We need a remote-controlled road saw for small contractors who cut trenches and patches in asphalt and concrete. They want the operator away from the blade, the noise and the slurry. We'd build about 120 a year and sell through dealers, who do the repairs, so wearing parts should be things they can get locally. It sits at the cheap end of the professional market, so cost matters a lot. We're a small welding and machining shop: we can't bore a finished frame, and there's no money for press tools.

It has to crawl on rubber tracks and carry an 800 mm blade with a 50 mm bore. Use the diesel our dealers already stock: one horizontal cylinder, hopper cooled, 25.7 kW at 2,200 rpm, with four M16 feet at 330 by 216 mm. Electrics are 24 V. I want 250 mm of cut depth, any feed from 1 to 3 m/min, and steering on the spot. Reckon with 600 N at the blade. It should cut within 100 mm of a low kerb and carry at least 30 litres of blade water. The depth must hold if the power fails.

Keep it under 2.4 m long, 1.1 m wide and 1.2 m high, and under 700 kg dry, so it goes through a site gate and onto a small trailer. It gets lifted, dragged and lashed with ordinary shackles. It lives outdoors in wet grit. A stop button on the machine (to ISO 13850), one on the transmitter, or a lost signal must each stop the travel, the lift and the engine. One person should be able to change the blade without taking the guard off.

# The design

## What the cut asks for

At 250 mm deep, an 800 mm blade has its axis 150 mm above the road. Everything on that axis must fit in this height, and this governs the blade drive. The blade should run near 47 m/s, or 1,126 rpm, about half the engine's speed. The full 25.7 kW is then 218 N m at the arbor, or about 205 after belt losses.

With blade water, cooling water and fuel the machine weighs about 695 kg, or 6.8 kN. The tracks push this and the 600 N at the blade, and must also skid it round on the spot.

## The main choices

| Question | Chosen | Rejected, and why |
|---|---|---|
| Blade position | Front right, outside the track | Centreline: too far from a kerb, and in line with the lift |
| Power to the arbor | Two belt stages, with a countershaft on the arm's pivot axis | One stage from the engine: its centres would change between 790 and 852 mm over the arm's swing |
| Speed reduction | Shared: 132 to 190, then 140 to 190 mm | All in the second stage: a 274 mm arbor pulley, only 10 mm over the road at 250 mm depth |
| Travel | Electric worm gear motors | Hydraulics: pump, tank and valves for about 150 W at each sprocket |
| Lift | Electric screw | Hydraulic cylinder: needs the same plant, and a lock valve to hold depth |

## Power through a swinging joint

The engine lies across the deck with its flywheel to the left. Four belts run to the countershaft and four more along the arm. The first set carries 25.7 kW / 15.2 m/s = 1.7 kN, the second 25.7 / 11.2 = 2.3 kN, or 570 N a belt. The second set works harder, and its rating must be confirmed with the belt supplier. The hood covers the first set only, and leaves the outside of its countershaft pulley open. A cover that swings with the arm must close this side and the second set; it has to fit into the 22 mm between arbor pulley and road at full depth, or cost some depth. At 250 mm there are 41 mm, even with worn segments.

The arm swings on 80 mm trunnions concentric with the countershaft, so depth does not alter belt tension. The countershaft's bearings sit in housings bolted to two uprights, 530 mm apart over their outer faces. We can't bore these in place, so they are bored loose and welded in on a mandrel. Self-aligning 2210 bearings take up the remaining tilt. One floats 1 mm, so no thrust is locked in.

The engine slides 27 mm each way to tension the first belts. The arbor's pillow blocks slide 30 mm each way for the second, and the guard follows in slots, 20 mm each way.

The arbor is 50 mm ground bar. Its belts pull 78 mm outside the bearing. At twice the working pull, 4.6 kN × 78 mm / 12,270 mm³ gives 29 MPa. The countershaft bends more, with both sets outside its bearing; fatigue at the keyways of both has to be worked out.

## Plunging and holding depth

The arm is 536 mm long between axes and swings 59°. This lowers the arbor from 646 to 121 mm above the road, a cut of 279 mm.

A 10 kN actuator with 200 mm of stroke pushes a 202 mm lever. Its shortest effective arm, at full depth, is 172 mm, which gives 1,720 N m. Against it, with everything adding up:

- weight, all taken at the arbor: 115 kg (estimate) × 9.81 × 0.536 m = 605 N m
- belt torque: 160 N m
- cutting force, at the farthest point of the blade in the ground: 600 N × 0.94 m = 560 N m

That makes about 1,300 N m. The screw locks itself, which should hold the depth without power. At 5 mm/s a full stroke takes 40 s, and the driver can slow it for plunging.

## Slow tracks

Each sprocket gives 220 N m at 6.25 rpm. At the track cords' 86 mm radius this is 2.6 kN a side and 3.4 m/min. Straight on, the machine needs 600 N plus about 1 kN of rolling drag (15% of weight). Turning on the spot needs 0.7 × 6.8 kN × 0.62 m / 4 = 740 N m, plus 265 for rolling drag. The tracks give 2.56 kN × 0.52 m = 1,330 N m.

The 4:1 and 60:1 stages ask 1.8 N m of the motor at 50% efficiency, or 290 W of its 400 W at 1,500 rpm. At 300 N m peak the two track runs can load the sprocket with 7 kN, 81 mm outside the reducer's hollow shaft. This bends the 35 mm shaft to 135 MPa, so it is tempered 42CrMo4. Its sharp collar corner needs a fillet, and fatigue there must be calculated. The reducer's own bearings must be confirmed for this load.

Screws move each front idler 28 mm either way to tension its track.

## Blade change inside the guard

The inner flange carries spigot, drive pin and a removable stud. A bar through the arbor rests on the arm's nose plate while the nut is turned. With nut, outer flange and stud off, the blade moves 16 mm outward and leaves forward. The threads are left-handed, so the cut tightens them.

## Water, power and stops

Water runs by gravity from a rear box through a 10 mm hose to a nozzle on each side of the blade.

Two 12 V, 60 Ah batteries in series feed the drives, and a 35 A alternator charges them. Stop button, receiver relay and coils are in series: any stop opens the drive contactor and the fuel solenoid's relay, whatever the controller does. Leads enter the control box through nine glands on its inner side. The motor looms pass a grommet in the deck, and clips hold other leads clear of flywheel and belts.

## How the workshop makes it

At 120 a year, flat plate, folds and bar suit us best. Castings come from simple patterns, only where a round shape would waste bar.

| Pieces | Material | Process and what it asks |
|---|---|---|
| Deck, side plates, uprights, cheeks, lugs | S235, 8 to 15 mm | Laser cut; fitted holes machined |
| Beams, rails, pads | S235 sections | Sawn; square ends |
| Guard, hood, boxes, trays | S235, 1.5 to 6 mm | Laser cut, folded or rolled; constant thickness |
| Pulleys | Cast iron | Sand cast, turned; draft on unmachined faces |
| Idlers, sprockets, pivot housings, inner flange | Ductile iron | Sand cast, turned |
| Arbor, countershaft | C45 | Ground bar; one nominal diameter throughout |
| Axles, outer flange | C45 | Turned |
| Drive shafts, blade stud | 42CrMo4 | Turned, milled |
| Road wheel dishes | DC01 | Spun; no press tool |

Engine, gear motors, actuator, tracks, belts, bearings, blade and electrics are bought, but for the relay board.

## Assembly and service

The frame is welded and painted first. Actuator, gear motors, wheels and tracks follow, then water box, alternator and engine. The engine's bolts are turned from below into tapped bars, so no nut is held. Arm, countershaft and arbor come next. Belts go on from the inside outward, then the hood. Travel, lift and stops are tested before guard and blade are fitted.

## Check against the brief

The model below still lacks the changes that this text calls for, and each of them holds up its release.

- **Depth 250 mm:** met. 279 mm new, about 269 with the 12 mm segments worn to 2.
- **Feed 1 to 3 m/min:** 3.4 m/min available; steady running at 1 m/min to be tested.
- **Steering on the spot:** met by calculation; to be tested on rough concrete.
- **600 N at the blade:** met as a push, by tracks and lift; reducer bearings and belt ratings to be confirmed. Along the rim the drive gives only 205 / 0.4 = 510 N; the buyer must say which is meant.
- **Kerb within 100 mm:** met for a low kerb by the rigid parts. The stud ends 58 mm outside the blade's middle, and the guard's rib 64 mm, but at least 340 mm up. With the arm raised the hose bulges to 104 mm, about 390 mm up; how it hangs in the cut is to be tested.
- **Water 30 litres:** carried, with 35 litres to the overflow, but the shallowest cuts may get only 26 of them (see below). How much of it reaches the blade is to be tested.
- **Size:** met. About 2.13 m long at the arm's furthest reach, 0.96 m wide with the hose, 1.09 m high. This leaves 0.27 m of length for the guard's hinged front.
- **700 kg dry:** 625 kg by estimate, without these changes; to be weighed with them.
- **Depth held without power:** expected of the self-locking screw; its hold under vibration is to be confirmed by the supplier and tested.
- **Shackles:** missed, as only the rear pair takes ordinary ones. There are four 22 mm holes in the side plates, but the front pair has only 10 mm between plate and track edge, too little for all but small shackles; their fit is to be tested. Lugs clear of the tracks must replace the front pair, and lugs above the deck must lift the rear, where the deck bars an upward pull; their place, out of the arm's way, and their strength for lifting have to be worked out.
- **Stops:** met in the circuit, with the button 675 mm above the road. Performance level c, which ISO 13850 asks for, is still to be proved. The blade has no brake or clutch and runs down freely; that time is to be measured. As the guard is open in front, it needs a hinged front that yields to the road in a plunge and swings up for a blade change; its shape has to be worked out, and it adds some length.
- **Blade change with the guard on:** met with the guard as drawn; that its hinged front swings clear of the blade's way out is still to be checked.
- **Low cost:** not costed; parts have to be quoted and hours summed.
- **Wearing parts:** belts and bearings are trade sizes; dealers must be asked about the track and a blade with our pin hole.
- **Wet grit:** bearings and control box are sealed; a protection class must still be set for gear motors and actuator.

These weak spots stay open:

- At full depth the arbor pulley clears the road by 22 mm and the guard's tail, as at 250 mm, by 17 mm, so rough ground limits depth. The tail must be cut shorter.
- The tracks have no free wheel, and 100 m takes half an hour. The buyer must be asked if this will do, also for dragging.
- In cuts under about 90 mm deep the nozzles lie above the tank outlet, and the inner hose crests above it at any depth, so the last litres may stay behind, about 9 as a cut starts. The box must stand higher and the inner hose run lower.
- With both tracks and the lift at their current limits the drives take 52 A, and the batteries cover what the alternator can't; for how long is to be calculated.

design.py (build123d, millimetres) builds the pieces and their assembly, and ends with product, the parts list, where each made piece names the folder of its shop programs. Its other words: bodies: what moves as one, the first standing still; joins: how the copies of a body hold; joints: a tree, each at 0 in the pose drawn; holds_by: the pair that keeps a setting, or hand, or load; loops: pins that close a linkage; couples: gears, screws, belts and cables; cables: drawn only; order: each copy with the way it comes from, and how far; show: about six seconds of the product at work; digs: goes into the ground; in_place: wound, tied or threaded where it sits; limbs: a latch, tab or flap that bends as part of its piece; yearly: how many are made in a year; spec: the ratings, loads, sizes and flows of such a product; drives: what moves each axis; tools: tool points with their payload; unit: two parts of one bought reducer or screw. Part 1 of 5:

FILE: design.py
"""Radio-controlled crawler road saw: 25.7 kW diesel, 800 mm diamond blade, 24 V travel and lift.

x points to the blade end, y to the left, z up. The arm is drawn fully raised.
"""
import functools
import math

from build123d import *


RIGHT, LEFT = -1, 1
SIDES = (RIGHT, LEFT)
UP = (Align.CENTER, Align.CENTER, Align.MIN)
DOWN = (Align.CENTER, Align.CENTER, Align.MAX)
CUT = Mode.SUBTRACT
LEAD = 1  # lead-in chamfer of bores, spigots and shaft ends
CORNER_GAP = 0.5  # between the folded walls of a tray
SLIDE_FIT = 0.04  # off the shaft, where a hub is pushed on
BEARING_FIT = 0.02  # interference of a wheel's bearing in its bore, N7
BEARING_PLAY = 0.02  # of a countershaft bearing in its housing, H7, so that it can slide
SHRINK_FIT = 0.04  # off the bore, where a hub is warmed and pressed on

# Standard parts: coarse pitch and clearance hole; across flats and height; (bore, outside, thickness)
PITCH = {3: 0.5, 4: 0.7, 5: 0.8, 6: 1, 8: 1.25, 10: 1.5, 12: 1.75, 16: 2, 20: 2.5, 24: 3}
CLEAR = {3: 3.2, 4: 4.5, 5: 5.5, 6: 6.6, 8: 9, 10: 11, 12: 13.5, 16: 17.5, 20: 20.5}
HEX_HEAD = {12: (18, 7.5)}  # ISO 4017
HEX_NUT = {6: (10, 5.2), 8: (13, 6.8), 10: (16, 8.4), 12: (18, 10.8), 16: (24, 14.8), 20: (30, 18), 30: (46, 24)}  # ISO 4032
THIN_NUT = {12: (18, 6)}  # ISO 4035
FLANGE_HEAD = {6: (10, 6.6, 14.2), 8: (13, 8.1, 18), 10: (15, 9.2, 22.3), 12: (16, 11.5, 26.6), 16: (21, 14.4, 35)}  # DIN 6921, with the flange
CAP_HEAD = {10: (16, 8), 12: (18, 10)}  # ISO 4762: diameter, key
PAN_HEAD = {3: (5.6, 2.4), 4: (8, 3.1), 5: (9.5, 3.7)}  # ISO 7045
LOCK_NUT_H = {6: 7, 8: 9.2, 10: 11.4, 16: 19.6, 20: 24}  # ISO 7040
WASHER = {5: (5.3, 10, 1), 8: (8.4, 16, 1.6), 10: (10.5, 20, 2), 16: (17, 30, 3), 20: (21, 37, 3)}  # ISO 7089
LARGE_WASHER = {6: (6.4, 18, 1.6), 10: (10.5, 30, 2.5)}  # ISO 7093
THICK_WASHER = (13.5, 44, 4)  # ISO 7094, M12
KEY = {10: (8, 5, 3.3), 14: (9, 5.5, 3.8)}  # DIN 6885 by width: height, depth in the shaft, depth in the hub
WHEEL_BEARING = (25, 47, 12, 32)  # 6005: bore, outside, width, over the inner ring
PIVOT_BEARING = (50, 90, 23, 61)  # 2210, self-aligning by 1.5 degrees, since its seats are in a weldment
PIPE_D, PIPE_PITCH = 13.157, 1.337  # G1/4
GLAND = {16: (19, 8, 25, 9, 22, 5), 20: (25, 9, 27, 13, 26, 6)}  # across flats, thread's length, height, bore; the nut's flats and height
LEAD_D, LOOM_D = 7, 12  # sheathed leads; a motor's loom of 3 x 2.5 and 7 x 0.34 square mm
CLIP_R, CLIP_W, CLIP_T, CLIP_REACH = 5.8, 12, 1.8, 12  # P-clip for such a lead: over the loop, width, both legs, from lead to screw

# Frame
DECK_Z, DECK_T = 312, 10
DECK_REAR, DECK_FRONT = -890, 235
SIDE_Y, SIDE_T = 185, 10
SIDE_REAR, SIDE_FRONT, SIDE_BOTTOM = -560, 380, 55
SIDE_RIB = (228, 255)  # lower edge of the tail that carries the deck's overhang, at its root and its end
LASHING_HOLES, LASHING_D = ((-855, 277), (355, 82)), 22  # for the shackles that lift, tow and lash the machine
TRAY_WING, PIVOT_WING = (-460, -270), (95, -338)  # rear end and outer edge of the deck's wings
FLYWHEEL_WING, CONTROL_WING = 208, (70, 328)
WING_BEAM, WING_BEAM_WALL, WING_BEAM_L, WING_BEAM_X = 50, 4, 200, 145
LEVER_SLOT = (100, 80)  # rear end, width
LOOM_HOLE, LOOM_HOLE_D = (-700, 0), 50
STARTER_LEAD_Y, STARTER_CLIPS, LIFT_CLIPS, ALTERNATOR_CLIP, STOP_CLIP = -30, (-450, -200, 30), (-570, -440), (-522, 205), (-858, -30)
CROSS_TUBE, CROSS_WALL, CROSS_TUBES = 60, 4, ((-170, 95), (170, 95))
UPRIGHT_T, UPRIGHT_R, UPRIGHT_REAR, UPRIGHT_Y = 12, 76, 100, {RIGHT: -330, LEFT: 200}  # y of the outer faces
RAIL_L, RAIL_H, RAIL_W, RAIL_T, RAIL_X, RAIL_GAUGE = 484, 60, 50, 6, -125, 27
ENGINE_SLIDE, BOLT_WAY, NUT_BAR = 27, 36, (370, 30, 20)  # each way; width of the slots that pass bolt and socket from below
JACK_LUG, JACK_X, JACK_H, JACK_L, JACK_V = (44, 36, 15), 100, 13, 100, -140  # x for the engine's pair, v for the arbor's
ARBOR_JACK_L = 80  # headless, and locked on the block's side of the lug, so that it clears the track at full depth
TANK_BAR, TANK_BAR_T, TANK_BAR_X, TANK_BAR_Y = 40, 4, (-805, -580), (-438, -60)
TANK_BEAM_Y = (-385, 115)  # a tube behind each bar, which keeps the water box's sway well above the engine's 37 Hz
STOP_POST, STOP_POST_T, STOP_POST_AT, STOP_Z, POST_CLIP_Z = (80, 30, 400), 3, (-880, -135), 675, 500  # the button stands over 0.6 m, to ISO 13850

# Tracks
TRACK_Y, TRACK_W, TRACK_LINKS = 260, 130, 36
TRACK_BASE, TRACK_LUG, TRACK_CORD = 12, 10, 5  # the cords lie TRACK_CORD outside the inner face
TRACK_T = TRACK_BASE + TRACK_LUG
TRACK_WINDOW, GUIDE_Y, GUIDE_H = (34, 27), (14, 29), 18
SPROCKET_AT, SPROCKET_R, SPROCKET_TEETH, SPROCKET_W = (-468, 180), 81, 9, 22
SPROCKET_TOOTH, SPROCKET_HUB, SPROCKET_BORE = (26, 12, 13), (64, 50), 35  # root, tip, height; diameter, length
WHEEL_R, WHEEL_X = 75, (-320, -12)
WHEEL_Z = TRACK_T + WHEEL_R
DISH_T, DISH_DEPTH, DISH_FLAT, DISH_STEP, DISH_GAP = 3, 28, 45, (56, 7), 68
HUB_D, HUB_L, HUB_SEAT, HUB_BORE = 62, 84, 58, 42
AXLE_D, AXLE_COLLAR, AXLE_SHOULDER, AXLE_THREAD_L, TOMMY_HOLE = 25, 45, 31, 40, (8, 13)  # the hole: diameter, place
SLEEVE_L, END_GAP = HUB_L - 2 * WHEEL_BEARING[2], 0.5  # shafts end short by END_GAP, so that their bolts clamp what they carry
AXLE_REACH = TRACK_Y - HUB_L / 2 - SIDE_Y  # from the side plate to the inner bearing
IDLER_R, IDLER_W, IDLER_RIM, IDLER_WEB, IDLER_HUB = 100, 24, 12, 12, 70
IDLER_AT, IDLER_SLOT = (302, TRACK_T + IDLER_R), 70
CHANNEL_X, CHANNEL_H, CHANNEL_W, CHANNEL_T, CHANNEL_Y = (160, 345), 120, 34, 6, 326
CHANNEL_BEND, CHANNEL_NOSE = 1.25 * CHANNEL_T, (368, 48)  # end and height of the web's nose, which stays inside the slackened idler
STAY_T, TENSION_Y, TENSION_L = 12, (205, 311), 180
SPACER_L = CHANNEL_Y - CHANNEL_T - TRACK_Y - HUB_L / 2

# Track gear motor: worm reducer size 075 with a planetary stage and a brushless motor, which points to the rear
REDUCER_FACE, REDUCER_SLEEVE, REDUCER_BORE, REDUCER_SPIGOT, REDUCER_PCD = 112, 120, 35, 95, 115
REDUCER_BOX, REDUCER_WORM, REDUCER_INPUT, MOTOR_L, MOTOR_W = (172, 86, 119, 90), 75, 112, 235, 86
WORM_RATIO, PLANET_RATIO = 60, 4
REDUCER_Y = SIDE_Y - SIDE_T - REDUCER_FACE / 2
SHAFT_Y = REDUCER_Y + REDUCER_SLEEVE / 2
SHAFT_KEY, SHAFT_COLLAR_D, SHAFT_COLLAR_L = 10, 45, TRACK_Y - SPROCKET_HUB[1] / 2 - SHAFT_Y
SHAFT_KEYS = ((-45, 70, REDUCER_BORE), (SHAFT_COLLAR_L + SPROCKET_HUB[1] / 2, 45, SPROCKET_BORE))  # middle, length, shaft

# Arm. u runs square to the nose plate and v along it, both from the arbor's axis.
PIVOT_AT, ARM_TILT, ARM_SWING = (222, 435), 22, 59
PIVOT_UV = (-378, -380)
TILT = math.radians(ARM_TILT)
U, V = Vector(math.cos(TILT), 0, -math.sin(TILT)), Vector(math.sin(TILT), 0, math.cos(TILT))
ARBOR = Vector(PIVOT_AT[0], 0, PIVOT_AT[1]) - U * PIVOT_UV[0] - V * PIVOT_UV[1]
BLOCK_H, BLOCK_BOLTS, BLOCK_FOOT, BLOCK_Y = 57.2, 159, (206, 60, 21), {RIGHT: -328, LEFT: 298}  # UCP210
BLOCK_HUB, BLOCK_BODY, BLOCK_SEAT, BLOCK_RING, BLOCK_SHORT = 57, 38, 90, (62.5, 51.6), 19
NOSE_T, NOSE_W, NOSE_Y = 15, 220, (-383, 328)
ARBOR_SLIDE, NOSE_TAB, NOSE_TAB_R, NOSE_TAB_V = 30, 60, 20, (-165, 130)  # each way, which moves the belts' centres by -21 and +22
NOSE_U = -BLOCK_H - NOSE_T
CHEEK_T, CHEEK_R, CHEEK_V, CHEEK_Y = 12, 72, 100, {RIGHT: -284, LEFT: 154}  # y of the inner faces
ARM_TUBE, ARM_TUBE_WALL, ARM_TUBE_UV = 80, 5, (PIVOT_UV[0] + 110, PIVOT_UV[1] + 130)
BOSS_D, BOSS_L, BUSH_D, BUSH_L, BUSH_FIT, BUSH_FLANGE, BUSH_PLAY, SHIMS = 110, 35, 90, 30, 0.08, (100, 2.7), 0.3, 2
LEVER_T, LEVER_GAP, LEVER_R, LEVER_EYE, LEVER_LAND, LEVER_ANGLE = 8, 34, 202, 22, 14, -60  # the actuator's stroke gives the arm's swing
PAD, PAD_Y, PAD_V, PAD_BOLTS = (80, 30, 50), (-366, -120), 26, 44  # length, width, height

HOUSING_D, HOUSING_L, HOUSING_PCD, HOUSING_PILOT, HOUSING_BORE, TRUNNION_D = 150, 35, 122, 88, 62, 80
HOUSING_SEAT, HOUSING_RELIEF, HOUSING_BOLTS, HOUSING_SINK, TRUNNION_PLAY = 7, 78, 4, (17.5, 11), 0.3
BOSS_GAP = BUSH_FLANGE[1] + BUSH_PLAY + SHIMS
TRUNNION_L = UPRIGHT_T + BOSS_GAP + BUSH_L
SHAFT_D, SHAFT_LEAD, HUB_LEAD, HUB_NOSE = 50, 0.5, 5, 60  # ground shafting, h6; a hub's nose bears on the inner ring only
FLINGER_D, FLINGER_L, FLINGER_HUB, FLINGER_BACK, FLINGER_DISH = 128, 20, 10, 7, (84, 112)
BEARING_FLOAT = {RIGHT: 1, LEFT: 0}  # the right bearing stands off its shoulder, so that no thrust is locked in
BEARING_Y = {s: UPRIGHT_Y[s] + s * (HOUSING_SEAT + BEARING_FLOAT[s]) for s in SIDES}  # inner faces
FLINGER_Y = BEARING_Y[RIGHT] - PIVOT_BEARING[2]
DISTANCE_TUBE, END_PLATE = (55, 2, BEARING_Y[LEFT] - BEARING_Y[RIGHT]), (65, 10)  # diameter, wall, length; diameter, thickness

# Belt drive. Grooves to ISO 4183: pitch width, height over the pitch line, depth under it, angle
SPB, SPA = (14, 3.5, 14, 34), (11, 3.3, 9, 34)
GROOVE_PITCH, GROOVE_EDGE, GROOVES, BELT_H, FAN_BELT_H = 19, 12.5, 4, 13, 8
PULLEY_W = (GROOVES - 1) * GROOVE_PITCH + 2 * GROOVE_EDGE
ENGINE_PD, SMALL_PD, LARGE_PD, ALTERNATOR_PD = 132, 140, 190, 64  # 2200 rpm becomes 1530, then 1125: 47 m/s at the blade's rim
LARGE_NOSE, LARGE_NOSE_D, SMALL_NOSE, LARGE_RIM, LARGE_HUB, LARGE_WEB = 18, 68, 5, 146, 80, (64, 82)
FIRST_BELTS_Y = UPRIGHT_Y[LEFT] + HOUSING_SEAT + PIVOT_BEARING[2] + LARGE_NOSE
SECOND_BELTS_Y = FIRST_BELTS_Y + PULLEY_W + SMALL_NOSE
SHAFT_END_Y = SECOND_BELTS_Y + PULLEY_W
COUNTER_STACK = SHAFT_END_Y - FLINGER_Y + FLINGER_HUB
COUNTERSHAFT_L = COUNTER_STACK - 3 * END_GAP  # one gap at the left end, two at the right
BEARING_SPAN = (PULLEY_W + SMALL_NOSE + HUB_LEAD, COUNTER_STACK - FLINGER_HUB - END_GAP)  # from the left end: under the large pulley and both bearings
PULLEY_KEY_L = 56
COUNTER_KEYS = (PULLEY_W / 2, PULLEY_W * 3 / 2 + SMALL_NOSE)  # from the left end
CUP_D, CUP_FLOOR, CUP_PCD, CUP_PILOT, FAN_GROOVE = 88, 18, 58, (36, 5), 13  # the engine's pulley

# Hood over the engine's belts, and the screen over the alternator's belt and the flywheel's back that is welded to it
HOOD_R, HOOD_NOSE_R, HOOD_T, HOOD_Y, HOOD_FRONT, HOOD_PAD_X = 105, 125, 3, (246, 333), (125, 500), (-115, 20)
SCREEN_R, SCREEN_BEND, SCREEN_Y, SCREEN_NOTCH, SCREEN_BOLTS = 250, 26, 157, (-324, 520), ((-311, 350), (-311, 490))

# Blade and flanges
BLADE_Y, BLADE_D, BLADE_CORE, BLADE_SEGMENT, BLADE_SLOTS = -415, 800, 4.5, (6.5, 12), 46
BLADE_SLOT, BLADE_SLOT_R, BLADE_HOLES, BLADE_TURN = 14, 367, (280, 15, 10), 85  # holes: circle, diameter, angle
FLANGE_D, FLANGE_T, FLANGE_RIM, FLANGE_FLAT, FLANGE_RELIEF = 190, 18, 7, 120, (150, 1.5)
FLANGE_HUB, FLANGE_FLOOR, CROSS_PIN, CROSS_PIN_Z, DRIVE_PIN, DRIVE_PIN_R = (80, 64), 22, (16, 80), 43, (10, 32), 52
SPIGOT_NOSE = 8  # beyond the blade, for the outer flange
SPIGOT_L = BLADE_CORE + SPIGOT_NOSE
ARBOR_Y = (SHAFT_END_Y - END_GAP, BLADE_Y + BLADE_CORE / 2 + FLANGE_FLOOR)
ARBOR_L = ARBOR_Y[0] - ARBOR_Y[1]
ARBOR_LOCK = (16, -200)  # diameter and y of the hole for a tommy bar, which rests on the nose plate while the blade's nut is turned
STUD_D, STUD_PITCH, STUD_L, STUD_SHANK = 30, 2, 48, (24, 32)
STUD_FLATS = (24, 10)  # across, long
END_HOLE = (12, 28)  # thread, depth

# Guard
GUARD_R, GUARD_W, GUARD_T, GUARD_EDGE = 432, 58, 3, -114
GUARD_NOTCH, GUARD_SKIRT, GUARD_TAIL = -205, 44, 14  # v of the notch, u of the skirt's edge, slope of the tail
TAIL_U = GUARD_SKIRT - 10
NOZZLE_UV, RIB_U, RIB_L, RIB_H, RIB_T = (-130, -66), -275, 505, (6, 35), 6
GUARD_STAY_T, GUARD_STAY_TOP, GUARD_STAY_END, GUARD_STAY_NOTCH = 6, 395, (-95, 220), (-310, -145, 130)
FIN_U, FIN = -150, ((0, 130), (100, 340), (100, 388), (0, 388))  # out from the inner plate, v
STRUT_UV, STRUT_W, STRUT_GAP, GUARD_LUG, GUARD_SLIDE = (-272, -285), 25, 4, (42, 80, 8), 20  # the guard follows the arbor in slots
FLAP_L, FLAP_T, FLAP_LAP, FLAP_BOLTS, FLAP_BEND = 155, 3, 36, 26, 92
FLAP_SLIT = (12, 80)  # width and length: folded forward by the road, the flap straddles the blade
SOCKET_D, SOCKET_L, SOCKET_PILOT = 22, 12, (18, 2)
TEE_AT, TEE_ANGLE, HOSE_D, HOSE_BORE, NOZZLE_TURNS = (298, -456, 466), 25, 14, 11, (238, 185)  # the bore as stretched over the barbs

# Water box
BOX, BOX_T, BOX_FLOOR, BOX_AT = (452, 200, 452), 2, 3, (-739, -340, DECK_Z + TANK_BAR)
BOX_STUD_Y, BOX_STUD, BOX_STUD_HOLE = (-415, -265), (8, 16), 9.5
STRAINER_DOWN, STRAINER_T, LEDGE = 52, 2, (20, 6)
OVERFLOW, OVERFLOW_X = (84, 12), (-160, -55, 55, 160)
BAND, BAND_DOWN, VALVE_AT = (440, 35, 8), 52, (-75, 32)  # the valve: from the box's middle, above its floor
ROSETTE_X, ROSETTE = 100, ((22, 6), (48, 8))

# Batteries
BATTERY, BATTERY_GAP, POST_AT, POST = (242, 175, 205), 0.2, (90, -58), (17, 18)  # the base is that of size L2, EN 50342-2
TRAY, TRAY_T, TRAY_AT = (492, 183, 26), 3, (-181, -228)  # 1 of play round the pair
TIE_X, TIE_L, CLAMP_BAR = 258, 235, (544, 40, 5)
BATTERY_TOP = DECK_Z + TRAY_T + BATTERY[2]

# Lift actuator, 24 V, 10 kN, stroke 200
ACCESS_HOLE = 24
ACTUATOR_AT, ACTUATOR_SHUT, ACTUATOR_STROKE, PIN_D, PIN_HOLE, PIN_L, PIN_THREAD = (-276, 240), 400, 200, 12, 12.2, 50, 16
ACTUATOR_EYE, ACTUATOR_ROD, ACTUATOR_TUBE, ACTUATOR_MOTOR, ACTUATOR_GEAR, ACTUATOR_CAN = 32, 30, 50, 60, 55, 115
LUG_FOOT = (-110, 14)
LEVER_PIN = (PIVOT_AT[0] + LEVER_R * math.cos(math.radians(LEVER_ANGLE)), PIVOT_AT[1] + LEVER_R * math.sin(math.radians(LEVER_ANGLE)))
ACTUATOR_OUT = math.dist(LEVER_PIN, ACTUATOR_AT) - ACTUATOR_SHUT
ACTUATOR_WAY = Vector(LEVER_PIN[0] - ACTUATOR_AT[0], 0, LEVER_PIN[1] - ACTUATOR_AT[1]).normalized()

# Diesel engine: x and z from the crankshaft's axis, y as in the machine
CRANK_AT, ENGINE_Y, CRANK_ANGLE = (-70, 555), 25, 60
BORE, THROW, ROD_L, CROWN, JOURNAL, WRIST = 135, 65, 230, 95, 70, 45
ENGINE_BASE = DECK_Z + RAIL_H - CRANK_AT[1]
BLOCK = ((-392, 140), (-61, 111), (ENGINE_BASE, 216))
CRANKCASE = ((-150, 128), (-49, 99), (-160, 150))
FOOT_T, FOOT_W, FOOT_BOLTS = 20, 262, (330, 216)
HEAD, ROCKER_L = ((-540, -392), (-50, 100), (-85, 130)), 75
COVER_Y, COVER_RIBS, CRANK_BOSS = -130, 14, (0, 55)
COVER = ((-335, -30), (-290, -80), (135, -80), (135, 185), (-25, 185), (-50, 110), (-140, 80), (-168, 38), (-300, 38), (-335, 5))
TIMING_MODULE, TIMING_TEETH, TIMING_Y = 2.5, (24, 48), (-68, -88)
CAM_X = -TIMING_MODULE * sum(TIMING_TEETH) / 2
FLYWHEEL_R, FLYWHEEL_Y, RING_TEETH = 214, (160, 222), 105
TANK_X, TANK_W, TANK_JOINT = (-485, 205), 300, -180
TANK_LEVELS = ((216, 24), (230, 10), (337, 3), (337.5, -4), (341, -4), (341.5, 2), (392, 7), (416, 30))  # z, inset
TANK_TOP = TANK_LEVELS[-1][0] - 3  # the top panel lies a little deep
TANK_FACET, TANK_BOLT, TANK_PANEL = 22, (-156, -21), ((-95, -45), (-60, -85), (25, -85), (25, 85), (-60, 85), (-95, 45))
FUNNEL_AT, FUNNEL, EYE_X, CAP_AT, CAP, NECK_H = (-278, 0), (165, 128, 36), -120, (84, -42), (92, 30), 26
CLEANER_AT, SILENCER_AT, FILTER_AT, OIL_BOWL_AT, STARTER_AT = (-638, -140), (-588, 150), (-378, -115), (-235, -128), (222, 103)
PORT = (-490, 92)
ALTERNATOR_AT, ALTERNATOR_Y, ALTERNATOR_EARS, ALTERNATOR_SWING, ALTERNATOR_PLUG = (-420, 420), 258, 78, 26, (-72, 0, 85)
BRACKET_T, BRACKET_X, BRACKET_TOP, BRACKET_R = 8, (-85, 125), 100, 20  # from the alternator's axis
FAN_BELT_Y = FLYWHEEL_Y[1] + FAN_GROOVE

# Control box; x and y from its middle
CONTROL, CONTROL_T, CONTROL_END_T, CONTROL_RISE, LID_H, LID_PLAY, GASKET_T = (340, 200, 123.5), 1.5, 3, 10, 24, 3, 4
CONTROL_AT = (-715, 225, DECK_Z + CONTROL_RISE)
CHASSIS, CHASSIS_STUDS, CHASSIS_STUD, CHASSIS_HOLE = (320, 180, 6), (296, 156), (6, 16), 7.5
CHASSIS_TOP = CONTROL_T + CHASSIS[2]
GLAND_WAYS = {"minus": 16, "plus": 16, "stop": 16, "fuel": 16, "lift": 16, "left": 20, "right": 20, "starter": 16, "alternator": 16}  # from the rear
GLAND_PITCH, GLAND_Z, GLAND_PLAY = 34, 82, 0.2
GLAND_X = {name: (k - (len(GLAND_WAYS) - 1) / 2) * GLAND_PITCH for k, name in enumerate(GLAND_WAYS)}
LID_POSTS, LID_POST_H = (304, 104), CONTROL[2] + GASKET_T - CHASSIS_TOP
BOARD, BOARD_AT, BOARD_HOLES, STANDOFF_H, STANDOFF_TAIL = (100, 72, 1.6), (-44, 48), (92, 64), 10, 5
BOARD_PLUGS = {"supply": (-36, -29), "engine": (-21, -29), "stop": (6, -29), "receiver": (-14, 31), "lift": (2, 31), "drivers": (18, 31)}  # first pins
DRIVER, DRIVER_AT = (100, 62, 35), ((84, 36), (84, -34))
LIFT_DRIVER, LIFT_DRIVER_AT = (60, 44, 28), (-25, -16)
CONTACTOR, CONTACTOR_AT = (46, 40, 56), (-18, -62)
RECEIVER, RECEIVER_AT = (60, 56, 32), (-112, -24)
FUSE, FUSE_AT = (40, 22, 22), (-100, -70)
EAR, EAR_T = 12, 3
AERIAL_AT, AERIAL_HOLE = (60, 70), 6.5
SWITCH_AT, SWITCH_HOLE, SWITCH_NOTCH = (-120, 50), 22.3, (3.2, 12.95)  # the notch: width, reach
STATION, STATION_BASE, STATION_WALL, STATION_SCREWS, STATION_GLAND_Z = (68, 68, 53), 27, 2.5, (40, 54), 14.5  # the stop button's own box
LID_TOP = CONTROL[2] + GASKET_T + CONTROL_T
DEVICES = ((DRIVER, DRIVER_AT[0]), (DRIVER, DRIVER_AT[1]), (LIFT_DRIVER, LIFT_DRIVER_AT), (CONTACTOR, CONTACTOR_AT), (RECEIVER, RECEIVER_AT), (FUSE, FUSE_AT))
DEVICE_SCREWS = [(x + s * (size[0] + EAR) / 2, y) for size, (x, y) in DEVICES for s in (-1, 1)]


# ---------------------------------------------------------------- geometry and features that many pieces share

def polar(r, degrees, centre=(0, 0)):
    return (centre[0] + r * math.cos(math.radians(degrees)), centre[1] + r * math.sin(math.radians(degrees)))


def corners(size, centre=(0, 0)):
    return [(centre[0] + i * size[0] / 2, centre[1] + j * size[1] / 2) for i in (-1, 1) for j in (-1, 1)]


def bolt_circle(d, count, first=45):
    return [polar(d / 2, first + k * 360 / count) for k in range(count)]


def half(points):
    """The half section of a round piece, from (radius, z) points."""
    with BuildSketch(Plane.XZ) as section:
        with BuildLine():
            Polyline(*points, close=True)
        make_face()
    return section.sketch


def block(x, y, z, mode=Mode.ADD):
    with Locations((sum(x) / 2, sum(y) / 2, sum(z) / 2)):
        Box(abs(x[1] - x[0]), abs(y[1] - y[0]), abs(z[1] - z[0]), mode=mode)


def pin(d, start, end, mode=Mode.ADD):
    way = Vector(end) - Vector(start)
    with Locations(Location(Plane(origin=start, z_dir=way))):
        Cylinder(d / 2, way.length, align=UP, mode=mode)


def tapped(d, depth, end, inward):
    """A blind tapped hole on the axis, from its mouth at z = end to the drill's point."""
    core, floor = (d - PITCH[d]) / 2, depth + 3 * PITCH[d]
    return [(r, end + inward * z) for r, z in ((d / 2, 0), (d / 2, depth), (core, depth), (core, floor), (0, floor + 0.6 * core))]


def tangents(circles):
    """For circles (x, y, r) taken anticlockwise: the outward direction of the straight that leaves each."""
    return [math.degrees(math.atan2(b[1] - a[1], b[0] - a[0]) - math.acos((a[2] - b[2]) / math.dist(a[:2], b[:2])))
            for a, b in zip(circles, circles[1:] + circles[:1])]


def wrapped(circles, out=0):
    """The outline that a taut band takes round the circles."""
    ways = tangents(circles)
    with BuildSketch() as band:
        with BuildLine():
            for k, (a, b) in enumerate(zip(circles, circles[1:] + circles[:1])):
                arc = (ways[k] - ways[k - 1]) % 360
                if a[2] + out:
                    ThreePointArc(*[polar(a[2] + out, ways[k - 1] + arc * f, a) for f in (0, 0.5, 1)])
                Line(polar(a[2] + out, ways[k], a), polar(b[2] + out, ways[k], b))
        make_face()
    return band.sketch


def band_length(circles):
    ways = tangents(circles)
    return sum(math.radians((ways[k] - ways[k - 1]) % 360) * a[2] + math.dist(polar(a[2], ways[k], a), polar(b[2], ways[k], b))
               for k, (a, b) in enumerate(zip(circles, circles[1:] + circles[:1])))


def rounded_outline(points, radius):
    with BuildSketch() as outline:
        with BuildLine():
            FilletPolyline(*points, radius=radius, close=True)
        make_face()
    return outline.sketch


def grooves(pitch_d, section, middles):
    """The V grooves of a pulley as (radius, z) points, in rising z."""
    width, over, under, angle = section
    lean = math.tan(math.radians(angle / 2))
    top, floor = width / 2 + over * lean, width / 2 - under * lean
    return [p for z in middles for p in ((pitch_d / 2 + over, z - top), (pitch_d / 2 - under, z - floor), (pitch_d / 2 - under, z + floor), (pitch_d / 2 + over, z + top))]


def groove_middles(start):
    return [start + GROOVE_EDGE + k * GROOVE_PITCH for k in range(GROOVES)]


def hub_keyway(bore, width, z):
    block((0, bore / 2 + KEY[width][2]), (-width / 2, width / 2), z, CUT)


def shaft_keyway(d, width, middle, length):
    with BuildSketch(Plane.YZ.offset(d / 2 - KEY[width][1])) as slot:
        with Locations((0, middle)):
            SlotOverall(length, width, rotation=90)
    extrude(slot.sketch, amount=d, mode=CUT)


def hexagon(across, z0, z1):
    with BuildSketch(Plane.XY.offset(z0)) as flats:
        RegularPolygon(across / 2, 6, major_radius=False)
    extrude(flats.sketch, amount=z1 - z0)


def pan(length, width, height, t):
    """A sheet with four walls folded up at an inner radius of one thickness; the walls all but meet in the corners."""
    with BuildPart() as folded:
        block((2 * t - length / 2, length / 2 - 2 * t), (2 * t - width / 2, width / 2 - 2 * t), (0, t))
        for turn, across, along, short in ((0, length, width, 0), (180, length, width, 0), (90, width, length, t + CORNER_GAP), (270, width, length, t + CORNER_GAP)):
            with BuildSketch(Plane.XZ.rotated((0, 0, turn))):
                with Locations((across / 2 - 2 * t, 2 * t)):
                    Circle(2 * t)
                    Circle(t, mode=CUT)
                    Rectangle(2 * t, 2 * t, align=(Align.MIN, Align.MAX), mode=Mode.INTERSECT)
            extrude(amount=along / 2 - 2 * t, both=True)
            with Locations(Rot(0, 0, turn)):
                block((across / 2 - t, across / 2), (2 * t - along / 2, along / 2 - 2 * t), (2 * t, height))
                block((across / 2 - t, across / 2), (short - along / 2, along / 2 - short), (3 * t, height))
    return folded.part


# ---------------------------------------------------------------- frame

ENGINE_BOLTS = corners(FOOT_BOLTS, (RAIL_X, ENGINE_Y))
TIE_RODS = [(TRAY_AT[0] + s * TIE_X, TRAY_AT[1]) for s in (-1, 1)]
DECK_CLIPS = [*[Pos(x, STARTER_LEAD_Y, DECK_Z) * Rot(0, 0, 90) for x in STARTER_CLIPS], *[Pos(*at, DECK_Z) * Rot(0, 0, 180) for at in (ALTERNATOR_CLIP, STOP_CLIP)],
              *[Pos(x, 0, DECK_Z - DECK_T) * Rot(180, 0, 90) for x in LIFT_CLIPS]]
CLIP_HOLES = [tuple((clip * Pos(CLIP_REACH, 0)).position)[:2] for clip in DECK_CLIPS]


def make_deck():
    with BuildPart() as deck:
        with BuildSketch():
            add(rounded_outline([
                (DECK_REAR, -SIDE_Y - 8), (TRAY_WING[0], -SIDE_Y - 8), TRAY_WING, (PIVOT_WING[0], TRAY_WING[1]), PIVOT_WING,
                (DECK_FRONT, PIVOT_WING[1]), (DECK_FRONT, -LEVER_SLOT[1] / 2), (LEVER_SLOT[0], -LEVER_SLOT[1] / 2),
                (LEVER_SLOT[0], LEVER_SLOT[1] / 2), (DECK_FRONT, LEVER_SLOT[1] / 2), (DECK_FRONT, FLYWHEEL_WING),
                (CONTROL_WING[0], FLYWHEEL_WING), CONTROL_WING, (DECK_REAR, CONTROL_WING[1])], 6))
            with Locations(LOOM_HOLE):
                Circle(LOOM_HOLE_D / 2, mode=CUT)
            with Locations(*ENGINE_BOLTS):
                SlotCenterToCenter(2 * ENGINE_SLIDE, BOLT_WAY, mode=CUT)
        extrude(amount=DECK_T)
        with Locations(*TIE_RODS):
            Hole(8 / 2)  # M8
        with Locations(*CLIP_HOLES):
            Hole(5 / 2)  # M5
    return deck.part


def make_side_plate():
    top = DECK_Z - DECK_T
    with BuildPart() as plate:
        with BuildSketch():
            add(rounded_outline([(DECK_REAR + 5, top), (DECK_REAR + 5, SIDE_RIB[1]), (SIDE_REAR - 30, SIDE_RIB[0]), (SIDE_REAR, SIDE_RIB[0] - 30), (SIDE_REAR, 110),
                                 (SIDE_REAR + 170, SIDE_BOTTOM), (SIDE_FRONT, SIDE_BOTTOM), (SIDE_FRONT, 185), (DECK_FRONT - 10, top)], 6))
            with Locations(SPROCKET_AT):  # the gear motor goes in from below, with its shaft already bolted in
                Circle((REDUCER_SPIGOT + 0.3) / 2, mode=CUT)
                Rectangle(SHAFT_COLLAR_D + 3, SPROCKET_AT[1], align=(Align.CENTER, Align.MAX), mode=CUT)
            with Locations(*LASHING_HOLES):
                Circle(LASHING_D / 2, mode=CUT)
            with Locations(*[(x, WHEEL_Z) for x in WHEEL_X]):
                Circle(CLEAR[20] / 2, mode=CUT)
            with Locations(IDLER_AT):
                SlotOverall(IDLER_SLOT, CLEAR[12], mode=CUT)
            with Locations(ACTUATOR_AT):  # lets a key reach the actuator's pin
                Circle(ACCESS_HOLE / 2, mode=CUT)
        extrude(amount=SIDE_T)
        with Locations(SPROCKET_AT), Locations(*bolt_circle(REDUCER_PCD, 4)):
            Hole(CLEAR[8] / 2)
    return plate.part


def box_tube(size, wall, length):
    with BuildPart() as tube:
        with BuildSketch():
            RectangleRounded(size, size, 2 * wall)
            RectangleRounded(size - 2 * wall, size - 2 * wall, wall, mode=CUT)
        extrude(amount=length)
    return tube.part


def make_cross_tube():
    return box_tube(CROSS_TUBE, CROSS_WALL, 2 * (SIDE_Y - SIDE_T))


def make_wing_beam():
    """Stiffens the deck's wing under the right upright."""
    return box_tube(WING_BEAM, WING_BEAM_WALL, WING_BEAM_L)


def make_tank_beam():
    return box_tube(TANK_BAR, TANK_BAR_T, TANK_BEAM_Y[1] - TANK_BEAM_Y[0])


def make_upright():
    """Carries a pivot housing; its origin lies on the pivot's axis. The pair is welded in while bolted to a mandrel."""
    foot, rear, front = DECK_Z - PIVOT_AT[1], UPRIGHT_REAR - PIVOT_AT[0], DECK_FRONT - 5 - PIVOT_AT[0]
    with BuildPart() as upright:
        with BuildSketch():
            add(wrapped([(rear, foot, 0), (front, foot, 0), (0, 0, UPRIGHT_R), (rear, foot + 40, 0)]))
        extrude(amount=UPRIGHT_T)
        Hole(HOUSING_PILOT / 2)
        with Locations(*bolt_circle(HOUSING_PCD, HOUSING_BOLTS)):
            Hole(10 / 2)  # M10
    return upright.part


def make_engine_rail():
    """A channel along x, its back at z = 0; the engine slides in the slots to tension its belts."""
    with BuildPart() as rail:
        with BuildSketch(Plane.YZ):
            Rectangle(RAIL_H, RAIL_W, align=(Align.CENTER, Align.MIN))
            with Locations((0, RAIL_T)):
                Rectangle(RAIL_H - 2 * RAIL_T, RAIL_W, align=(Align.CENTER, Align.MIN), mode=CUT)
        extrude(amount=RAIL_L / 2, both=True)
        for level, width in ((-RAIL_H / 2, CLEAR[16]), (RAIL_H / 2 - RAIL_T, BOLT_WAY)):
            with BuildSketch(Plane.XZ.offset(level)):
                with Locations(*[(s * FOOT_BOLTS[0] / 2, RAIL_GAUGE) for s in (-1, 1)]):
                    SlotCenterToCenter(2 * ENGINE_SLIDE, width)
            extrude(amount=RAIL_T, mode=CUT)
    return rail.part


def make_nut_bar():
    """Lies on the engine's foot and takes two bolts from below, so that no nut has to be held"""
    with BuildPart() as bar:
        Box(*NUT_BAR, align=UP)
        with GridLocations(FOOT_BOLTS[0], 0, 2, 1):
            Hole(16 / 2)  # M16
    return bar.part


def make_jack_lug():
    width, height, thick = JACK_LUG
    with BuildPart() as lug:
        with BuildSketch():
            Rectangle(width, height, align=(Align.CENTER, Align.MIN))
            fillet(vertices().group_by(Axis.Y)[-1], 10)
        extrude(amount=thick)
        with Locations((0, JACK_H)):
            Hole(12 / 2)  # M12
    return lug.part


def make_actuator_lug():
    top = DECK_Z - DECK_T - ACTUATOR_AT[1]
    with BuildPart() as lug:
        with BuildSketch():
            add(wrapped([(0, 0, 18), (LUG_FOOT[1], top, 0), (LUG_FOOT[0], top, 0), (LUG_FOOT[0], top - 12, 0)]))
        extrude(amount=LEVER_T)
        Hole(PIN_HOLE / 2)
    return lug.part


def make_idler_stay():
    """Holds the idler's channel off the side plate, and takes both tension screws; x is the distance from the machine's middle."""
    with BuildPart() as stay:
        with BuildSketch():
            with Locations((SIDE_Y, 0)):
                Rectangle(CHANNEL_Y - SIDE_Y, CHANNEL_H, align=(Align.MIN, Align.CENTER))
        extrude(amount=STAY_T)
        with Locations(*[(y, 0) for y in TENSION_Y]):
            Hole(12 / 2)  # M12
    return stay.part


def channel_nose():
    root, web = CHANNEL_X[1] - IDLER_AT[0], CHANNEL_H / 2 - CHANNEL_BEND - CHANNEL_T
    tip = (CHANNEL_NOSE[0] - IDLER_AT[0], CHANNEL_NOSE[1] / 2)
    Polygon((root, -web), (tip[0], -tip[1]), tip, (root, web), align=None)


def channel_section(width, depth, t, bend_r):
    """A folded channel, the outside of its web on the x axis."""
    with Locations((0, depth)):
        RectangleRounded(width, 2 * depth, bend_r + t)
        RectangleRounded(width - 2 * t, 2 * (depth - t), bend_r, mode=CUT)
        Rectangle(width, depth, align=(Align.CENTER, Align.MIN), mode=CUT)


def make_idler_channel():
    """Its web's outer face lies at z = 0, with the idler's axis at the origin."""
    rear, front = (x - IDLER_AT[0] for x in CHANNEL_X)
    with BuildPart() as channel:
        with BuildSketch(Plane.YZ.offset(rear)):
            channel_section(CHANNEL_H, CHANNEL_W, CHANNEL_T, CHANNEL_BEND)
        extrude(amount=front - rear)
        with BuildSketch():
            channel_nose()
        extrude(amount=CHANNEL_T)
        with BuildSketch():
            SlotOverall(IDLER_SLOT, CLEAR[12])
        extrude(amount=CHANNEL_T, mode=CUT)
    return channel.part


POST_HOLES = [*[(*at, 4) for at in corners(STATION_SCREWS[::-1], (STOP_Z - DECK_Z, 0))], (POST_CLIP_Z - DECK_Z, -CLIP_REACH, 5)]  # x, y, thread


def make_stop_post():
    """A channel along x, from its foot; the web's outer face lies at z = 0"""
    width, depth, height = STOP_POST
    with BuildPart() as post:
        with BuildSketch(Plane.YZ):
            channel_section(width, depth, STOP_POST_T, STOP_POST_T)
        extrude(amount=height)
        for x, y, d in POST_HOLES:
            pin(d, (x, y, 0), (x, y, STOP_POST_T), CUT)
    return post.part


def make_tank_bar():
    """An angle along x, its corner on the axis; the box's floor lies on the leg along y."""
    with BuildPart() as bar:
        with BuildSketch(Plane.YZ.offset(TANK_BAR_Y[0])):
            Rectangle(TANK_BAR, TANK_BAR_T, align=Align.MIN)
            Rectangle(TANK_BAR_T, TANK_BAR, align=Align.MIN)
        extrude(amount=TANK_BAR_Y[1] - TANK_BAR_Y[0])
        with Locations(*[(y, TANK_BAR / 2 + TANK_BAR_T / 2) for y in BOX_STUD_Y]):
            Hole(BOX_STUD_HOLE / 2)
    return bar.part


BRACKET_HOLES = [(x - ALTERNATOR_AT[0], z - ALTERNATOR_AT[1]) for x, z in SCREEN_BOLTS]


def make_alternator_bracket():
    """The alternator swings about its lower ear, and is clamped in the slot"""
    foot, swing = DECK_Z - ALTERNATOR_AT[1], 2 * ALTERNATOR_EARS
    with BuildPart() as bracket:
        with BuildSketch():
            with Locations((BRACKET_X[0], foot)):
                Rectangle(BRACKET_X[1] - BRACKET_X[0], BRACKET_TOP - foot, align=Align.MIN)
            fillet(vertices().group_by(Axis.Y)[-1], BRACKET_R)
            SlotOverall(96, 76, mode=CUT)
            with Locations((0, -ALTERNATOR_EARS)):
                Circle(CLEAR[10] / 2, mode=CUT)
            SlotArc(CenterArc((0, -ALTERNATOR_EARS), swing, 90 - ALTERNATOR_SWING, 2 * ALTERNATOR_SWING), CLEAR[10], mode=CUT)
        extrude(amount=BRACKET_T)
        with Locations(*BRACKET_HOLES):
            Hole(8 / 2)  # M8
    return bracket.part


def make_battery_tray():
    return pan(*TRAY, TRAY_T)


def make_battery_bar():
    with BuildPart() as bar:
        with BuildSketch():
            RectangleRounded(*CLAMP_BAR[:2], 4)
            with Locations((-TIE_X, 0), (TIE_X, 0)):
                Circle(CLEAR[8] / 2, mode=CUT)
        extrude(amount=CLAMP_BAR[2])
    return bar.part


# ---------------------------------------------------------------- running gear

def dish_line(out=0):
    """The inside of a wheel's dish as (radius, z) points, or with out = DISH_T its outside; the corners are rounded later."""
    lean = math.atan2(DISH_STEP[1], DISH_STEP[0] - DISH_FLAT)
    shift = out * math.tan(lean / 2)
    rim = WHEEL_R - DISH_T + out
    return [((HUB_SEAT + 0.2) / 2, DISH_T - out), (DISH_FLAT + shift, DISH_T - out), (DISH_STEP[0] + shift, DISH_STEP[1] + DISH_T - out),
            (rim, DISH_STEP[1] + DISH_T - out), (rim, DISH_DEPTH)]


DISH_BENDS = ((6, 6 + DISH_T), (6 + DISH_T, 6), (4, 4 + DISH_T))  # radii inside and outside, from the hub outward


def make_wheel_dish():
    inside, outside = dish_line(), dish_line(DISH_T)
    with BuildPart() as dish:
        with BuildSketch(Plane.XZ) as section:
            with BuildLine():
                Polyline(*inside, *outside[::-1], close=True)
            make_face()
            for k, radii in enumerate(DISH_BENDS, 1):
                for line, radius in zip((inside, outside), radii):
                    fillet(section.vertices().sort_by_distance((*line[k], 0))[0], radius)
        revolve(axis=Axis.Z)
    return dish.part


def bearing_seats():
    """The bore of a wheel's hub with a 6005 seat at each end, from +z to -z."""
    seat, end, depth = (WHEEL_BEARING[1] - BEARING_FIT) / 2, HUB_L / 2, WHEEL_BEARING[2]
    top = [(seat + 0.5, end), (seat, end - 0.5), (seat, end - depth), (HUB_BORE / 2, end - depth)]
    return top + [(r, -z) for r, z in top[::-1]]


WHEEL_HUB_END = [(HUB_D / 2, DISH_GAP / 2), (HUB_SEAT / 2, DISH_GAP / 2), (HUB_SEAT / 2, HUB_L / 2 - LEAD), (HUB_SEAT / 2 - LEAD, HUB_L / 2)]


def make_wheel_hub():
    with BuildPart() as hub:
        revolve(half([(r, -z) for r, z in WHEEL_HUB_END[::-1]] + WHEEL_HUB_END + bearing_seats()), Axis.Z)
    return hub.part


AXLE_END = AXLE_REACH + HUB_L
WHEEL_AXLE_L = AXLE_END - END_GAP
WHEEL_AXLE_THREAD = [(20 / 2 - 1.5, -AXLE_THREAD_L), (20 / 2, 1.5 - AXLE_THREAD_L), (20 / 2, 0), (AXLE_COLLAR / 2, 0)]
WHEEL_AXLE_SEAT = [(AXLE_COLLAR / 2, AXLE_REACH - 8), (AXLE_SHOULDER / 2, AXLE_REACH - 2), (AXLE_SHOULDER / 2, AXLE_REACH), (AXLE_D / 2, AXLE_REACH),
                   (AXLE_D / 2, WHEEL_AXLE_L - LEAD), (AXLE_D / 2 - LEAD, WHEEL_AXLE_L)]


def make_wheel_axle():
    """z = 0 is the face that bears on the side plate"""
    with BuildPart() as axle:
        revolve(half([(0, -AXLE_THREAD_L)] + WHEEL_AXLE_THREAD + WHEEL_AXLE_SEAT + tapped(10, 22, WHEEL_AXLE_L, -1)), Axis.Z)
        pin(TOMMY_HOLE[0], (-AXLE_COLLAR, 0, TOMMY_HOLE[1]), (AXLE_COLLAR, 0, TOMMY_HOLE[1]), CUT)  # a bar holds it against its nut
    return axle.part


IDLER_AXLE_L = AXLE_END + SPACER_L - END_GAP
IDLER_AXLE_SEAT = [(AXLE_SHOULDER / 2, AXLE_REACH), (AXLE_D / 2, AXLE_REACH), (AXLE_D / 2, IDLER_AXLE_L - LEAD), (AXLE_D / 2 - LEAD, IDLER_AXLE_L)]


def make_idler_axle():
    with BuildPart() as axle:
        revolve(half(tapped(12, 24, 0, 1)[::-1] + [(AXLE_SHOULDER / 2 - LEAD, 0), (AXLE_SHOULDER / 2, LEAD)] + IDLER_AXLE_SEAT + tapped(12, 28, IDLER_AXLE_L, -1)), Axis.Z)
    return axle.part


def axle_sleeve(length):
    with BuildPart() as sleeve:
        Cylinder(AXLE_SHOULDER / 2, length, align=UP)
        Hole((AXLE_D + 0.1) / 2)
        chamfer(sleeve.edges().filter_by(GeomType.CIRCLE).group_by(Axis.Z)[-1], 0.5)
    return sleeve.part


def make_idler_spacer():
    return axle_sleeve(SPACER_L)


def make_bearing_sleeve():
    """Between the inner rings, so that the end bolt does not clamp through the balls"""
    return axle_sleeve(SLEEVE_L)


def drafted(r, z, degrees=2):
    return r + z * math.tan(math.radians(degrees))


IDLER_FACE = [(IDLER_R, IDLER_W / 2 - LEAD), (IDLER_R - LEAD, IDLER_W / 2), (IDLER_R - IDLER_RIM, IDLER_W / 2), (IDLER_R - IDLER_RIM - 6, IDLER_WEB / 2),
              (IDLER_HUB / 2 + 8, IDLER_WEB / 2), (IDLER_HUB / 2, IDLER_WEB / 2 + 8), (drafted(IDLER_HUB / 2, IDLER_WEB / 2 + 8 - HUB_L / 2), HUB_L / 2)]


def make_idler():
    with BuildPart() as idler:
        revolve(half([(r, -z) for r, z in IDLER_FACE[::-1]] + IDLER_FACE + bearing_seats()), Axis.Z)
    return idler.part


def sprocket_outline():
    root, tip, height = SPROCKET_TOOTH
    base = math.sqrt(SPROCKET_R ** 2 - (root / 2) ** 2)
    with BuildSketch() as teeth:
        with BuildLine():
            for k in range(SPROCKET_TEETH):
                at, step = k * 360 / SPROCKET_TEETH, 360 / SPROCKET_TEETH
                foot, top = math.degrees(math.atan2(root / 2, base)), math.degrees(math.atan2(tip / 2, SPROCKET_R + height))
                Line(polar(SPROCKET_R, at - foot), polar(SPROCKET_R + height - 2, at - top))
                ThreePointArc(polar(SPROCKET_R + height - 2, at - top), polar(SPROCKET_R + height, at), polar(SPROCKET_R + height - 2, at + top))
                Line(polar(SPROCKET_R + height - 2, at + top), polar(SPROCKET_R, at + foot))
                ThreePointArc(*[polar(SPROCKET_R, a) for a in (at + foot, at + step / 2, at + step - foot)])
        make_face()
    return teeth.sketch


SPROCKET_FACE = [(SPROCKET_HUB[0] / 2 + 4, SPROCKET_W / 2), (SPROCKET_HUB[0] / 2, SPROCKET_W / 2 + 4), (drafted(SPROCKET_HUB[0] / 2, -10), SPROCKET_HUB[1] / 2)]


def make_sprocket():
    end = SPROCKET_HUB[1] / 2
    bore = [(SPROCKET_BORE / 2 + LEAD, end), (SPROCKET_BORE / 2, end - LEAD), (SPROCKET_BORE / 2, LEAD - end), (SPROCKET_BORE / 2 + LEAD, -end)]
    with BuildPart() as sprocket:
        extrude(sprocket_outline(), amount=SPROCKET_W / 2, both=True)
        Hole(SPROCKET_HUB[0] / 2)
        revolve(half([(r, -z) for r, z in SPROCKET_FACE[::-1]] + SPROCKET_FACE + bore), Axis.Z)
        hub_keyway(SPROCKET_BORE, SHAFT_KEY, (-end, end))
    return sprocket.part


DRIVE_SHAFT_ENDS = (END_GAP - REDUCER_SLEEVE, SHAFT_COLLAR_L + SPROCKET_HUB[1] - END_GAP)

DRIVE_SHAFT_IN = [((REDUCER_BORE - SLIDE_FIT) / 2 - LEAD, DRIVE_SHAFT_ENDS[0]), ((REDUCER_BORE - SLIDE_FIT) / 2, DRIVE_SHAFT_ENDS[0] + LEAD),
                  ((REDUCER_BORE - SLIDE_FIT) / 2, 0), (SHAFT_COLLAR_D / 2, 0)]
DRIVE_SHAFT_OUT = [(SHAFT_COLLAR_D / 2, SHAFT_COLLAR_L), ((SPROCKET_BORE - SLIDE_FIT) / 2, SHAFT_COLLAR_L),
                   ((SPROCKET_BORE - SLIDE_FIT) / 2, DRIVE_SHAFT_ENDS[1] - LEAD), ((SPROCKET_BORE - SLIDE_FIT) / 2 - LEAD, DRIVE_SHAFT_ENDS[1])]


def make_drive_shaft():
    """z = 0 is the collar that bears on the reducer's hollow shaft"""
    with BuildPart() as shaft:
        revolve(half(tapped(12, 26, DRIVE_SHAFT_ENDS[0], 1)[::-1] + DRIVE_SHAFT_IN + DRIVE_SHAFT_OUT + tapped(12, 26, DRIVE_SHAFT_ENDS[1], -1)), Axis.Z)
        for middle, length, d in SHAFT_KEYS:
            shaft_keyway(d, SHAFT_KEY, middle, length)
    return shaft.part


# ---------------------------------------------------------------- arm; flat pieces are drawn in u and v

def make_cheek():
    with BuildPart() as cheek:
        with BuildSketch():
            add(wrapped([(*PIVOT_UV, CHEEK_R), (NOSE_U, -CHEEK_V, 0), (NOSE_U, CHEEK_V, 0)]))
            with Locations(PIVOT_UV):
                Circle((BOSS_D + 0.4) / 2, mode=CUT)
        extrude(amount=CHEEK_T)
    return cheek.part


LEVER_UV = polar(LEVER_R, LEVER_ANGLE + ARM_TILT, PIVOT_UV)


def make_lever():
    u, v = ARM_TUBE_UV
    reach, r = ARM_TUBE / 2 - 2 * ARM_TUBE_WALL, 2 * ARM_TUBE_WALL + LEVER_LAND
    with BuildPart() as lever:
        with BuildSketch():
            add(wrapped([(*LEVER_UV, LEVER_EYE), (u + reach, v + reach, r), (u - reach, v + reach, r), (u - reach, v - reach, r)]))
            with Locations(ARM_TUBE_UV):
                RectangleRounded(ARM_TUBE + 0.3, ARM_TUBE + 0.3, 2 * ARM_TUBE_WALL + 0.15, mode=CUT)
        extrude(amount=LEVER_T)
        with Locations(LEVER_UV):
            Hole(PIN_HOLE / 2)
    return lever.part


def make_arm_tube():
    return box_tube(ARM_TUBE, ARM_TUBE_WALL, CHEEK_Y[LEFT] - CHEEK_Y[RIGHT])


def make_nose_plate():
    """x is the machine's y, and y is v. Jack screws on the tabs push the pillow blocks along the slots to tension the belts."""
    with BuildPart() as plate:
        with BuildSketch():
            with Locations((sum(NOSE_Y) / 2, 0)):
                RectangleRounded(NOSE_Y[1] - NOSE_Y[0], NOSE_W, 6)
            with Locations(*[(y, sum(NOSE_TAB_V) / 2) for y in BLOCK_Y.values()]):
                RectangleRounded(NOSE_TAB, NOSE_TAB_V[1] - NOSE_TAB_V[0], NOSE_TAB_R)
            with Locations(*[(y, s * BLOCK_BOLTS / 2) for y in BLOCK_Y.values() for s in (-1, 1)]):
                SlotCenterToCenter(2 * ARBOR_SLIDE, CLEAR[16], rotation=90, mode=CUT)
        extrude(amount=NOSE_T)
    return plate.part


NIPPLE_Z = 10


def make_pivot_boss():
    """z = 0 is the face toward the upright."""
    with BuildPart() as boss:
        Cylinder(BOSS_D / 2, BOSS_L, align=UP)
        Hole((BUSH_D - BUSH_FIT) / 2)
        chamfer(boss.edges().filter_by(GeomType.CIRCLE), LEAD)
        pin(6, (0, 0, NIPPLE_Z), (BOSS_D, 0, NIPPLE_Z), CUT)  # M6, for the grease nipple
    return boss.part


def make_guard_pad():
    length, width, height = PAD
    with BuildPart() as pad:
        Box(width, length, height, align=UP)
        for y in (-PAD_BOLTS / 2, PAD_BOLTS / 2):
            revolve(Pos(0, y) * half([(0, 0)] + tapped(*END_HOLE, 0, 1)), Axis((0, y, 0), (0, 0, 1)), mode=CUT)  # M12
    return pad.part


# ---------------------------------------------------------------- blade drive

TRUNNION_R = (TRUNNION_D - TRUNNION_PLAY) / 2
HOUSING_BACK = [(TRUNNION_R - LEAD, -TRUNNION_L), (TRUNNION_R, LEAD - TRUNNION_L), (TRUNNION_R, -UPRIGHT_T + LEAD), (HOUSING_PILOT / 2 - 0.05 - LEAD, -UPRIGHT_T + LEAD),
                (HOUSING_PILOT / 2 - 0.05, -UPRIGHT_T + 2 * LEAD), (HOUSING_PILOT / 2 - 0.05, 0), (HOUSING_D / 2 - LEAD, 0), (HOUSING_D / 2, LEAD)]
SEAT_R = (PIVOT_BEARING[1] + BEARING_PLAY) / 2
HOUSING_SEAT_LINE = [(SEAT_R + LEAD, HOUSING_L), (SEAT_R, HOUSING_L - LEAD), (SEAT_R, HOUSING_SEAT),
                     (HOUSING_RELIEF / 2, HOUSING_SEAT), (HOUSING_RELIEF / 2, HOUSING_SEAT - 2), (HOUSING_BORE / 2, HOUSING_SEAT - 2)]


def make_pivot_housing():
    """Carries a countershaft bearing inside, and the arm on its trunnion; z = 0 bears on the upright."""
    with BuildPart() as housing:
        revolve(half(HOUSING_BACK + [(HOUSING_D / 2, HOUSING_L - LEAD), (HOUSING_D / 2 - LEAD, HOUSING_L)] + HOUSING_SEAT_LINE + [(HOUSING_BORE / 2, -TRUNNION_L)]), Axis.Z)
        with Locations((0, 0, HOUSING_L)), Locations(*bolt_circle(HOUSING_PCD, HOUSING_BOLTS)):
            CounterBoreHole(CLEAR[10] / 2, HOUSING_SINK[0] / 2, HOUSING_SINK[1])
    return housing.part


def shaft_profile(length, tight):
    """The tight stretch keeps its size, for bearings and shrunk hubs; the ends are eased, so that what is clamped there slides on."""
    r, seat = (SHAFT_D - SLIDE_FIT) / 2, SHAFT_D / 2
    seats = [(r, tight[0]), (seat, tight[0]), (seat, tight[1]), (r, tight[1])]
    return [(r - SHAFT_LEAD, 0), (r, SHAFT_LEAD), *seats, (r, length - SHAFT_LEAD), (r - SHAFT_LEAD, length)]


def ground_shaft(length, keys, tight, both_tapped):
    """A length of ground shafting; z = 0 is its left end."""
    far_end = tapped(*END_HOLE, length, -1) if both_tapped else [(0, length)]
    with BuildPart() as shaft:
        revolve(half(tapped(*END_HOLE, 0, 1)[::-1] + shaft_profile(length, tight) + far_end), Axis.Z)
        for middle in keys:
            shaft_keyway(SHAFT_D, 14, middle, PULLEY_KEY_L)
    return shaft.part


def make_countershaft():
    return ground_shaft(COUNTERSHAFT_L, COUNTER_KEYS, BEARING_SPAN, both_tapped=True)


def make_distance_tube():
    """Between the countershaft's inner rings, which the end bolts clamp against it"""
    d, wall, length = DISTANCE_TUBE
    with BuildPart() as tube:
        Cylinder(d / 2, length, align=UP)
        Hole(d / 2 - wall)
    return tube.part


ARBOR_SPAN = (HUB_LEAD, ARBOR_L - HUB_LEAD)
ARBOR_HOLES = ((CROSS_PIN[0], ARBOR_L - CROSS_PIN_Z + FLANGE_FLOOR), (ARBOR_LOCK[0], ARBOR_Y[0] - ARBOR_LOCK[1]))  # diameter, z


def make_arbor():
    with BuildPart() as arbor:
        add(ground_shaft(ARBOR_L, COUNTER_KEYS[:1], ARBOR_SPAN, both_tapped=False))
        for d, z in ARBOR_HOLES:
            pin(d, (-SHAFT_D, 0, z), (SHAFT_D, 0, z), CUT)
    return arbor.part


STUD_NOSE = [(STUD_D / 2, 0), (STUD_D / 2, STUD_L - 2), (STUD_D / 2 - 2, STUD_L)]
STUD_RELIEF = (STUD_SHANK[0] / 2 - 2.2, 6)
STUD_TAIL = [(STUD_SHANK[0] / 2 - 2, -STUD_SHANK[1]), (STUD_SHANK[0] / 2, 2 - STUD_SHANK[1]), (STUD_SHANK[0] / 2, -STUD_RELIEF[1]),
             (STUD_RELIEF[0], -STUD_RELIEF[1]), (STUD_RELIEF[0], 0)]


def make_blade_stud():
    """Left-hand M24 into the inner flange and left-hand M30 x 2 for the nut, so that the cut tightens both.

    With the stud screwed out, the blade comes off its spigot inside the guard, and leaves forward.
    """
    with BuildPart() as stud:
        revolve(half([(0, -STUD_SHANK[1])] + STUD_TAIL + STUD_NOSE + [(0, STUD_L)]), Axis.Z)
        for s in (-1, 1):
            block((-STUD_D, STUD_D), (s * STUD_FLATS[0] / 2, s * STUD_D), (STUD_L - STUD_FLATS[1], STUD_L), CUT)
    return stud.part


def hub_bore(z0, z1, fit=0):
    r = (SHAFT_D - fit) / 2
    return [(r + LEAD, z1), (r, z1 - LEAD), (r, z0 + LEAD), (r + LEAD, z0)]


FLANGE_FACE = [(SHAFT_D / 2 + LEAD, FLANGE_RELIEF[1]), (FLANGE_RELIEF[0] / 2 - FLANGE_RELIEF[1], FLANGE_RELIEF[1]), (FLANGE_RELIEF[0] / 2, 0), (FLANGE_D / 2 - LEAD, 0), (FLANGE_D / 2, LEAD)]
FLANGE_BACK = [(FLANGE_D / 2, FLANGE_RIM), (FLANGE_FLAT / 2, FLANGE_T)]
INNER_FLANGE_HUB = [(FLANGE_HUB[0] / 2 + 3, FLANGE_T), (FLANGE_HUB[0] / 2, FLANGE_T + 3), (FLANGE_HUB[0] / 2, FLANGE_HUB[1] - LEAD), (FLANGE_HUB[0] / 2 - LEAD, FLANGE_HUB[1])]
DRIVE_PIN_DEPTH = 11
SPIGOT_R = (SHAFT_D - SLIDE_FIT) / 2
SPIGOT = [(SPIGOT_R - LEAD, -SPIGOT_L), (SPIGOT_R, LEAD - SPIGOT_L), (SPIGOT_R, FLANGE_RELIEF[1])]
